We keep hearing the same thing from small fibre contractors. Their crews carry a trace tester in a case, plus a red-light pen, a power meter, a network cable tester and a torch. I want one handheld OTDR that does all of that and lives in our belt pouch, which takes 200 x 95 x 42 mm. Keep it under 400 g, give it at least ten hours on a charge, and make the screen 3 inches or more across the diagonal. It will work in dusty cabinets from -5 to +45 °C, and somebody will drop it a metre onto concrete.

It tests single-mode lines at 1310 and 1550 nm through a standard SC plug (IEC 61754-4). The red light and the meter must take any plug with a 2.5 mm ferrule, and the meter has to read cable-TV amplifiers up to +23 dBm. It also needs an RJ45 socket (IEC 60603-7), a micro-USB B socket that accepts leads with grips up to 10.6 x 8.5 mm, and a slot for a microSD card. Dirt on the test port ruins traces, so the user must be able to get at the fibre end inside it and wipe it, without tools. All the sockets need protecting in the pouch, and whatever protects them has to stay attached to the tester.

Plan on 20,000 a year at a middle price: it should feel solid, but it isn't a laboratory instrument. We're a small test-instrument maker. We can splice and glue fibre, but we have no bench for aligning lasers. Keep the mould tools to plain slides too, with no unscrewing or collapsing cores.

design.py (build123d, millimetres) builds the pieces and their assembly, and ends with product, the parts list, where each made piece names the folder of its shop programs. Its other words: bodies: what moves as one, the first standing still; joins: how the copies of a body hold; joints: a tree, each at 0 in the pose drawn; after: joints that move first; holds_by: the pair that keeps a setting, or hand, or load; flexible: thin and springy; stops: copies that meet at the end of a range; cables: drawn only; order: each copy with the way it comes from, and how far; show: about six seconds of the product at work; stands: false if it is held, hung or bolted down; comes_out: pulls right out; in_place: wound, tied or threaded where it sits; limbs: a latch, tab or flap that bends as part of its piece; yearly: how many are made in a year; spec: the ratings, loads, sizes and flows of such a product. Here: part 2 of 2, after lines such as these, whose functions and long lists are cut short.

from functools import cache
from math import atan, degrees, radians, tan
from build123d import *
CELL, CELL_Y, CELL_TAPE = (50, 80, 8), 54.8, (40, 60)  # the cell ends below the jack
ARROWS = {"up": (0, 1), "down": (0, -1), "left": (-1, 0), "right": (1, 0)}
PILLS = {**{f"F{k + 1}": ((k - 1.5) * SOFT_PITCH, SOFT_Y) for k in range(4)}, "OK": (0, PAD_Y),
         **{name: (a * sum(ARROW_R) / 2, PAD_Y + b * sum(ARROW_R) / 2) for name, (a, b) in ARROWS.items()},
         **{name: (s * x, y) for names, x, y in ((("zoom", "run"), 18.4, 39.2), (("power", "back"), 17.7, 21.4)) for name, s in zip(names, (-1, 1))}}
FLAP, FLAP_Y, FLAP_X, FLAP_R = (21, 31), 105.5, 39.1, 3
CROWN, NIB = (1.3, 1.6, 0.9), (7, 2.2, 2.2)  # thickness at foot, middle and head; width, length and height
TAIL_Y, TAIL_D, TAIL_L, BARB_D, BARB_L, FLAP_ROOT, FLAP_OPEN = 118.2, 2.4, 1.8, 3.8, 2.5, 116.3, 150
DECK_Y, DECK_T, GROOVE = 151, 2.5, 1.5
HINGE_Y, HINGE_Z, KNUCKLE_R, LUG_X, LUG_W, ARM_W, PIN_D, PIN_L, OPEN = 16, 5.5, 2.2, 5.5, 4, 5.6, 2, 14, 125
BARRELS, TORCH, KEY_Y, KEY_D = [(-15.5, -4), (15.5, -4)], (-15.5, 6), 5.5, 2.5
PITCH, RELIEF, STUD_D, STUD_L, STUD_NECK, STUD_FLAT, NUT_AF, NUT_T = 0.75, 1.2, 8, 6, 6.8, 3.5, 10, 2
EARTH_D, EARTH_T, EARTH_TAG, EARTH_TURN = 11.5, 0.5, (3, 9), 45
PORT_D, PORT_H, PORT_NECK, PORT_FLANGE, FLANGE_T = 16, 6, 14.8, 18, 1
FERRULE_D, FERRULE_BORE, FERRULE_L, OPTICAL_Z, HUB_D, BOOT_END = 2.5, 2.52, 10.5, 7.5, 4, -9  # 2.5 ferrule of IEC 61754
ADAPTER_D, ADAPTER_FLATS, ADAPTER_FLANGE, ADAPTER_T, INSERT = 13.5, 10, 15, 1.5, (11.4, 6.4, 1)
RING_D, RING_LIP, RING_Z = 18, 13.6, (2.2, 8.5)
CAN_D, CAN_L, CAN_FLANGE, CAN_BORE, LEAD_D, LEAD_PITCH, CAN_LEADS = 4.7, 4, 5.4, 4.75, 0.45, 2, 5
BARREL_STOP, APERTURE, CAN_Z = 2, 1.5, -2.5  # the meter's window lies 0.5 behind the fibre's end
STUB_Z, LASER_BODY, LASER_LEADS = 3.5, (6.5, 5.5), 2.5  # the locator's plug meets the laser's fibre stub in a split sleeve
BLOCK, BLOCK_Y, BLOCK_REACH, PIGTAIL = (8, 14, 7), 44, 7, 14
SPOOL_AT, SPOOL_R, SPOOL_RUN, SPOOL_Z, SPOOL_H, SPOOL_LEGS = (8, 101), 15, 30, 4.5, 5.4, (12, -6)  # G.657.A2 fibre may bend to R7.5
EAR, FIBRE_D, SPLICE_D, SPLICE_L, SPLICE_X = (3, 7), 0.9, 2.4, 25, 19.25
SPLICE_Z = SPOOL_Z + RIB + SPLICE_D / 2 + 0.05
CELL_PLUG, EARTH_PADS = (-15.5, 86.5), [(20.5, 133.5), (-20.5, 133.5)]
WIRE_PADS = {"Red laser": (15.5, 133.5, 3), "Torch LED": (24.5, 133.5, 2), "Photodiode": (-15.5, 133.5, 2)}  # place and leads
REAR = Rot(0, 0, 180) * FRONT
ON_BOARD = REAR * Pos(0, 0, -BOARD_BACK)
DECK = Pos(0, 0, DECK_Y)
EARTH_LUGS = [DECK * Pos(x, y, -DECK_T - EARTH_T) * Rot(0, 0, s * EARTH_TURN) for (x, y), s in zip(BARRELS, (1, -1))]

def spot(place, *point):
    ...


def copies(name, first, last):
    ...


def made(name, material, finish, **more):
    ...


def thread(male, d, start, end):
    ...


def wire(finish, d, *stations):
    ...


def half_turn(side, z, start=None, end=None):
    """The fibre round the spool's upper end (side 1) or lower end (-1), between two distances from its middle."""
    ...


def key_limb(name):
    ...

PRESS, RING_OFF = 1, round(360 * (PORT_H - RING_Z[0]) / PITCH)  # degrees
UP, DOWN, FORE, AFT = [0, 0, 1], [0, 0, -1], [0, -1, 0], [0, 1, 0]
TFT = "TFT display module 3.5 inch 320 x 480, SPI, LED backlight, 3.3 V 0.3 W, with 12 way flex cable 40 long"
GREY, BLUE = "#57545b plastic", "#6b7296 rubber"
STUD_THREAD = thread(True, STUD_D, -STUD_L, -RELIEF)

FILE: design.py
COIL_R, CELL_TOP = SPOOL_R + FIBRE_D / 2 + 0.1, CELL_Y + CELL[1] / 2
# The cell's lead has a loop, so that it can be plugged in with the case open
CELL_LEAD = [(0, 10, UP), (18, 8, UP), (26, 3, FORE), (16, -2, DOWN), (-4, -3.5, DOWN)]
LEAD_ENDS = {"Red laser": (*BARRELS[0], -STUD_L - LASER_BODY[1] - LASER_LEADS), "Photodiode": (*BARRELS[1], CAN_Z - CAN_LEADS), "Torch LED": (*TORCH, -DECK_T - 5)}

LEADS = {2: [(1, "red pvc"), (-1, "black pvc")], 3: [(2, "white pvc"), (0, "red pvc"), (-2, "black pvc")]}
SPLICE_ENDS = [(spot(ON_BOARD * Pos(SPOOL_AT), SPLICE_X, s * SPLICE_L / 2, SPLICE_Z), DOWN) for s in (1, -1)]

product = {
    "name": "Handheld mini OTDR", "yearly": 20000,
    "pieces": {
        **made("Front shell", "PC-ABS", GREY), **made("Rear shell", "PC-ABS", GREY), **made("Port deck", "PC-ABS", GREY),
        **made("Front bumper", "TPE", BLUE), **made("Rear bumper", "TPE", BLUE), **made("Side flap", "TPE", BLUE),
        **made("Cover", "PC-ABS", "#2f2c30 plastic"), **made("Keymat", "silicone", "#8499bb rubber"), **made("Fibre spool", "PC-ABS", "black plastic"),
        **made("Lens tape", "foam", "black foam"), **made("Display gasket", "foam", "black foam"),
        **made("Display cushion", "foam", "black foam"), **made("Cell tape", "foam", "black foam"),
        **made("Main board", "FR4", "green"), **made("Shield can", "steel DC01", "tin"),
        **made("Port body", "brass C360", "nickel", threads=[STUD_THREAD, thread(True, PORT_D, FLANGE_T + RELIEF, PORT_H)]),
        **made("Port barrel", "brass C360", "nickel", threads=[STUD_THREAD]), **made("Laser barrel", "brass C360", "nickel", threads=[STUD_THREAD]),
        **made("Knurled ring", "brass C360", "nickel", threads=[thread(False, PORT_D, RING_Z[0], PORT_H + ADAPTER_T - RELIEF)]),
        **made("SC adapter", "zinc", "nickel"), **made("Latch insert", "acetal (POM)", "#1f5fbf plastic", flexible=True, set=True),
        "Lens": {"bought": "toughened cover glass 61.5 x 91 x 0.7", "material": "glass", "finish": "clear", "grams": 10},
        "Display": {"bought": TFT, "material": "glass, steel", "finish": "#141c52 plastic", "grams": 22},
        "Display flex": {"bought": TFT, "material": "copper on polyimide", "finish": "#c8862a plastic", "grams": 0.1, "flexible": True},
        "Flex socket": {"bought": "FPC connector 12 way, 0.5 pitch, right angle", "material": "LCP", "finish": "white plastic", "grams": 0.2},
        "Cell": {"bought": "lithium polymer pouch cell 805080, 3.7 V, 4000 mAh, with protection board, thermistor and plug", "material": "foil pouch, lithium polymer", "finish": "silver foil", "grams": 67},
        "Carbon pill": {"bought": "conductive carbon pill 3 x 0.5", "material": "silicone", "finish": "black rubber", "grams": 0.01},
        "RJ45 jack": {"bought": "RJ45 jack 8P8C, right angle, through-hole", "material": "PA6", "finish": "black plastic", "grams": 3},
        "Card socket": {"bought": "microSD card socket, push-push, surface mount", "material": "stainless steel, LCP", "finish": "stainless steel", "grams": 0.5},
        "Optical block": {"bought": "OTDR optical block: 1310 and 1550 nm pulsed lasers with monitor diodes, splitter, InGaAs APD, G.657.A2 bend-insensitive pigtail", "material": "stainless steel", "finish": "stainless steel", "grams": 7},
        "Ferrule": {"bought": "zirconia ferrule 2.5 UPC with hub and G.657.A2 bend-insensitive pigtail", "material": "zirconia ceramic", "finish": "white ceramic", "grams": 0.6},
        "Split sleeve": {"bought": "zirconia split sleeve 2.5 x 3.2 x 11.4", "material": "zirconia ceramic", "finish": "white ceramic", "grams": 0.15},
        "Splice sleeve": {"bought": "fusion splice sleeve 2.4 x 25, heat-shrink with steel rod", "material": "polyolefin, steel", "finish": "clear", "grams": 0.2},
        "Red laser": {"bought": "coaxial laser module 650 nm, 10 mW into an aligned single-mode 2.5 ferrule stub, with monitor diode, case isolated", "material": "stainless steel", "finish": "stainless steel", "grams": 1.5},
        "Photodiode": {"bought": "InGaAs photodiode 800 to 1700 nm, TO-18, case isolated, 1 mm chip 1 mm behind an attenuating window, 6.5 mA/W, to +26 dBm", "material": "steel", "finish": "gold", "grams": 0.4},
        "Earth lug": {"bought": "toothed lock washer 8.2 x 11.5 x 0.5 with solder tag, tinned bronze", "material": "phosphor bronze", "finish": "tin", "grams": 0.27},
        "Torch LED": {"bought": "LED 3", "finish": "clear"},
        # The nuts are locked with a dab of varnish
        "Panel nut": {"bought": "thin panel nut M8x0.75, hexagon 10, 2 thick, brass", "material": "brass", "finish": "nickel", "grams": 0.69, "threads": [thread(False, STUD_D, 0, NUT_T)]},
        "Hinge pin": {"bought": "hinge pin for plastics 2 x 14, knurled at one end", "material": "stainless steel", "finish": "stainless steel", "grams": 0.35},
        "Screw": {"bought": "TAPPING 2.2x8"}},
    "bodies": {"case": ["Front shell-1"], "cover": ["Cover-1"], "ring": ["Knurled ring-1"], "adapter": ["SC adapter-1", "Latch insert-1", "Split sleeve-1"]},
    "joins": [["Front bumper-1", "Front shell-1", "overmould"], ["Rear bumper-1", "Rear shell-1", "overmould"],
              *[["Keymat-1", pill, "overmould"] for pill in copies("Carbon pill", 1, len(PILLS))],
              *[[a, b, "glue"] for a, b in (("Lens tape-1", "Front shell-1"), ("Lens-1", "Lens tape-1"), ("Display gasket-1", "Front shell-1"), ("Display cushion-1", "Display-1"),
                                            ("Display cushion-2", "Display-1"), ("Cell tape-1", "Rear shell-1"), ("Cell-1", "Cell tape-1"), ("Ferrule-1", "Port body-1"),
                                            ("Optical block-1", "Main board-1"), ("Red laser-1", "Laser barrel-1"), ("Photodiode-1", "Port barrel-1"), ("Torch LED-1", "Port deck-1"),
                                            ("Splice sleeve-1", "Fibre spool-1"))],
              # The optical block's body is glued, and only its eight leads are soldered, by hand
              *[[part, "Main board-1", "solder"] for part in ("RJ45 jack-1", "Card socket-1", "Optical block-1", "Shield can-1", "Flex socket-1")],
              ["Latch insert-1", "SC adapter-1", "press"],
              ["Display flex-1", "Flex socket-1", "press"],  # the socket's spring contacts grip the flex
              *[[pin, "Port deck-1", "press"] for pin in copies("Hinge pin", 1, 2)]],
    "joints": [{"name": "cover", "type": "hinge", "on": "case", "moves": "cover", "at": spot(DECK, 0, HINGE_Y, HINGE_Z), "axis": [-1, 0, 0], "range": [0, OPEN], "holds_by": ["Cover-1", "Rear bumper-1"]},
               {"name": "ring", "type": "screw", "on": "case", "moves": "ring", "at": spot(DECK, 0, 0, 0), "axis": UP, "pitch": PITCH, "range": [0, RING_OFF],
                "after": {"cover": OPEN}, "comes_out": True, "holds_by": ["Knurled ring-1", "SC adapter-1"]},
               {"name": "adapter", "type": "slide", "on": "case", "moves": "adapter", "at": spot(DECK, 0, 0, 0), "axis": UP, "range": [0, PORT_H - RING_Z[0]],
                "after": {"cover": OPEN, "ring": RING_OFF}, "comes_out": True}],
    "stops": [{"joint": "cover", "at": 0, "between": ["Cover-1", "Front bumper-1"]}, {"joint": "cover", "at": OPEN, "between": ["Cover-1", "Rear bumper-1"]}],
    "limbs": [key_limb(name) for name in PILLS if name not in ARROWS] +
             [{"name": side, "of": flap, "box": [[-FLAP[0], -FLAP[1], -2], [FLAP[0], FLAP_ROOT - FLAP_Y, 3]], "at": [s * (FLAP_X + CROWN[0]), 0, FLAP_ROOT],
               "axis": [0, -s, 0], "range": [0, FLAP_OPEN]} for side, s, flap in (("right flap", 1, "Side flap-1"), ("left flap", -1, "Side flap-2"))],
    # Each pigtail is wound several times round the spool
    "cables": [wire("yellow pvc", FIBRE_D, (spot(ON_BOARD, 0, BLOCK_Y + BLOCK[1] / 2 + PIGTAIL, BLOCK[2] / 2), UP), *half_turn(1, SPLICE_Z - 0.7), *half_turn(-1, SPLICE_Z - 0.7),
                    *half_turn(1, SPLICE_Z + 0.2, end=SPLICE_X)[:2], SPLICE_ENDS[0]),
               wire("yellow pvc", FIBRE_D, SPLICE_ENDS[1], *half_turn(-1, SPLICE_Z + 1.1, start=SPLICE_X)[1:], half_turn(1, SPLICE_Z + 1.1)[0], (spot(DECK, 0, 0, BOOT_END), UP)),
               *[wire(colour, 0.8, ([x + s, y, DECK_Y + z], DOWN), (spot(ON_BOARD, WIRE_PADS[part][0] - s, WIRE_PADS[part][1], 0), FORE))
                 for part, (x, y, z) in LEAD_ENDS.items() for s, colour in LEADS[WIRE_PADS[part][2]]],
               *[wire("green pvc", 0.8, (spot(lug, 0, EARTH_TAG[1] - 1, 0), DOWN), (spot(ON_BOARD, *pad, 0), FORE)) for lug, pad in zip(EARTH_LUGS, EARTH_PADS)],
               *[wire(colour, 1.3, *[(spot(REAR, CELL_PLUG[0] + s, CELL_TOP + y, z), way) for y, z, way in CELL_LEAD])
                 for s, colour in ((2, "red pvc"), (0, "black pvc"), (-2, "white pvc"))]],

    "order": [{"put": ["Front shell-1"]}, {"put": ["Front bumper-1"], "in_place": "poured"},
              {"put": ["Lens tape-1"], "from": FORE, "travel": 10}, {"put": ["Lens-1"], "from": FORE, "travel": 10},
              {"put": ["Display gasket-1"], "from": AFT, "travel": 25}, {"put": ["Display-1", "Display flex-1"], "from": AFT, "travel": 25},
              {"put": copies("Display cushion", 1, 2), "from": AFT, "travel": 25},
              {"group": "keys", "steps": [{"put": copies("Carbon pill", 1, len(PILLS))}, {"put": ["Keymat-1"], "in_place": "poured"}]},
              {"put": ["@keys"], "from": AFT, "travel": 25},
              {"group": "board", "steps": [{"put": ["Main board-1"]}, {"put": ["Flex socket-1", "Card socket-1", "Shield can-1"], "from": AFT, "travel": 15},
                                           {"put": ["RJ45 jack-1", "Optical block-1"], "from": AFT, "travel": 15},
                                           {"put": ["Fibre spool-1"], "from": AFT, "travel": 15}, {"put": copies("Screw", 1, 2), "from": FORE, "travel": 15}]},
              {"put": ["@board"], "from": AFT, "travel": 25}, {"put": copies("Screw", 3, 6), "from": AFT, "travel": 25},
              {"group": "deck", "steps": [{"put": ["Port deck-1"]}, {"put": ["Port body-1", "Laser barrel-1", "Port barrel-1"], "from": UP, "travel": 30},
                                          {"put": copies("Earth lug", 1, 2), "from": DOWN, "travel": 15}, {"put": copies("Panel nut", 1, 3), "from": DOWN, "travel": 15},
                                          {"put": ["Split sleeve-2"], "from": DOWN, "travel": 20},
                                          {"put": ["Ferrule-1", "Red laser-1", "Photodiode-1", "Torch LED-1"], "from": DOWN, "travel": 20},
                                          {"group": "adapter", "steps": [{"put": ["Split sleeve-1"]}, *[{"put": [part], "from": UP, "travel": 20} for part in ("Latch insert-1", "SC adapter-1")]]},
                                          *[{"put": [part], "from": UP, "travel": 25} for part in ("@adapter", "Knurled ring-1", "Cover-1")],
                                          {"put": ["Hinge pin-1"], "from": [1, 0, 0], "travel": 25}, {"put": ["Hinge pin-2"], "from": [-1, 0, 0], "travel": 25}]},
              {"put": ["@deck"], "from": AFT, "travel": 40}, {"put": ["Splice sleeve-1"], "from": AFT, "travel": 20},
              {"put": copies("Side flap", 1, 2), "from": AFT, "travel": 20},
              {"group": "back", "steps": [{"put": ["Rear shell-1"]}, {"put": ["Rear bumper-1"], "in_place": "poured"},
                                          {"put": ["Cell tape-1"], "from": FORE, "travel": 30}, {"put": ["Cell-1"], "from": FORE, "travel": 30}]},
              {"put": ["@back"], "from": AFT, "travel": 35}, {"put": copies("Screw", 7, 12), "from": AFT, "travel": 40}],
    "show": [{"move": {"power key": PRESS}, "seconds": 0.3}, {"move": {"power key": 0}, "seconds": 0.3}, {"move": {"cover": OPEN}, "seconds": 1.3},
             {"move": {"run key": PRESS}, "seconds": 0.3}, {"move": {"run key": 0}, "seconds": 0.3}, {"light": True, "seconds": 1},
             {"move": {"right flap": 120, "left flap": 120}, "seconds": 1},
             {"move": {"cover": 0, "right flap": 0, "left flap": 0}, "seconds": 1.3}],
    "stands": False,  # held in the hand, or laid on its back
    "spec": {"size": [82, 37, 173], "volts": 3.7, "watts": 1.2, "run_hours": 12, "celsius": [-10, 50], "grams": 350,  # the mass is an upper limit
             "mates": [["RJ45 jack-1", "RJ45 jack"], ["SC adapter-1", "SC adapter"], ["Laser barrel-1", "2.5 ferrule"], ["Port barrel-1", "2.5 ferrule"]]},
}
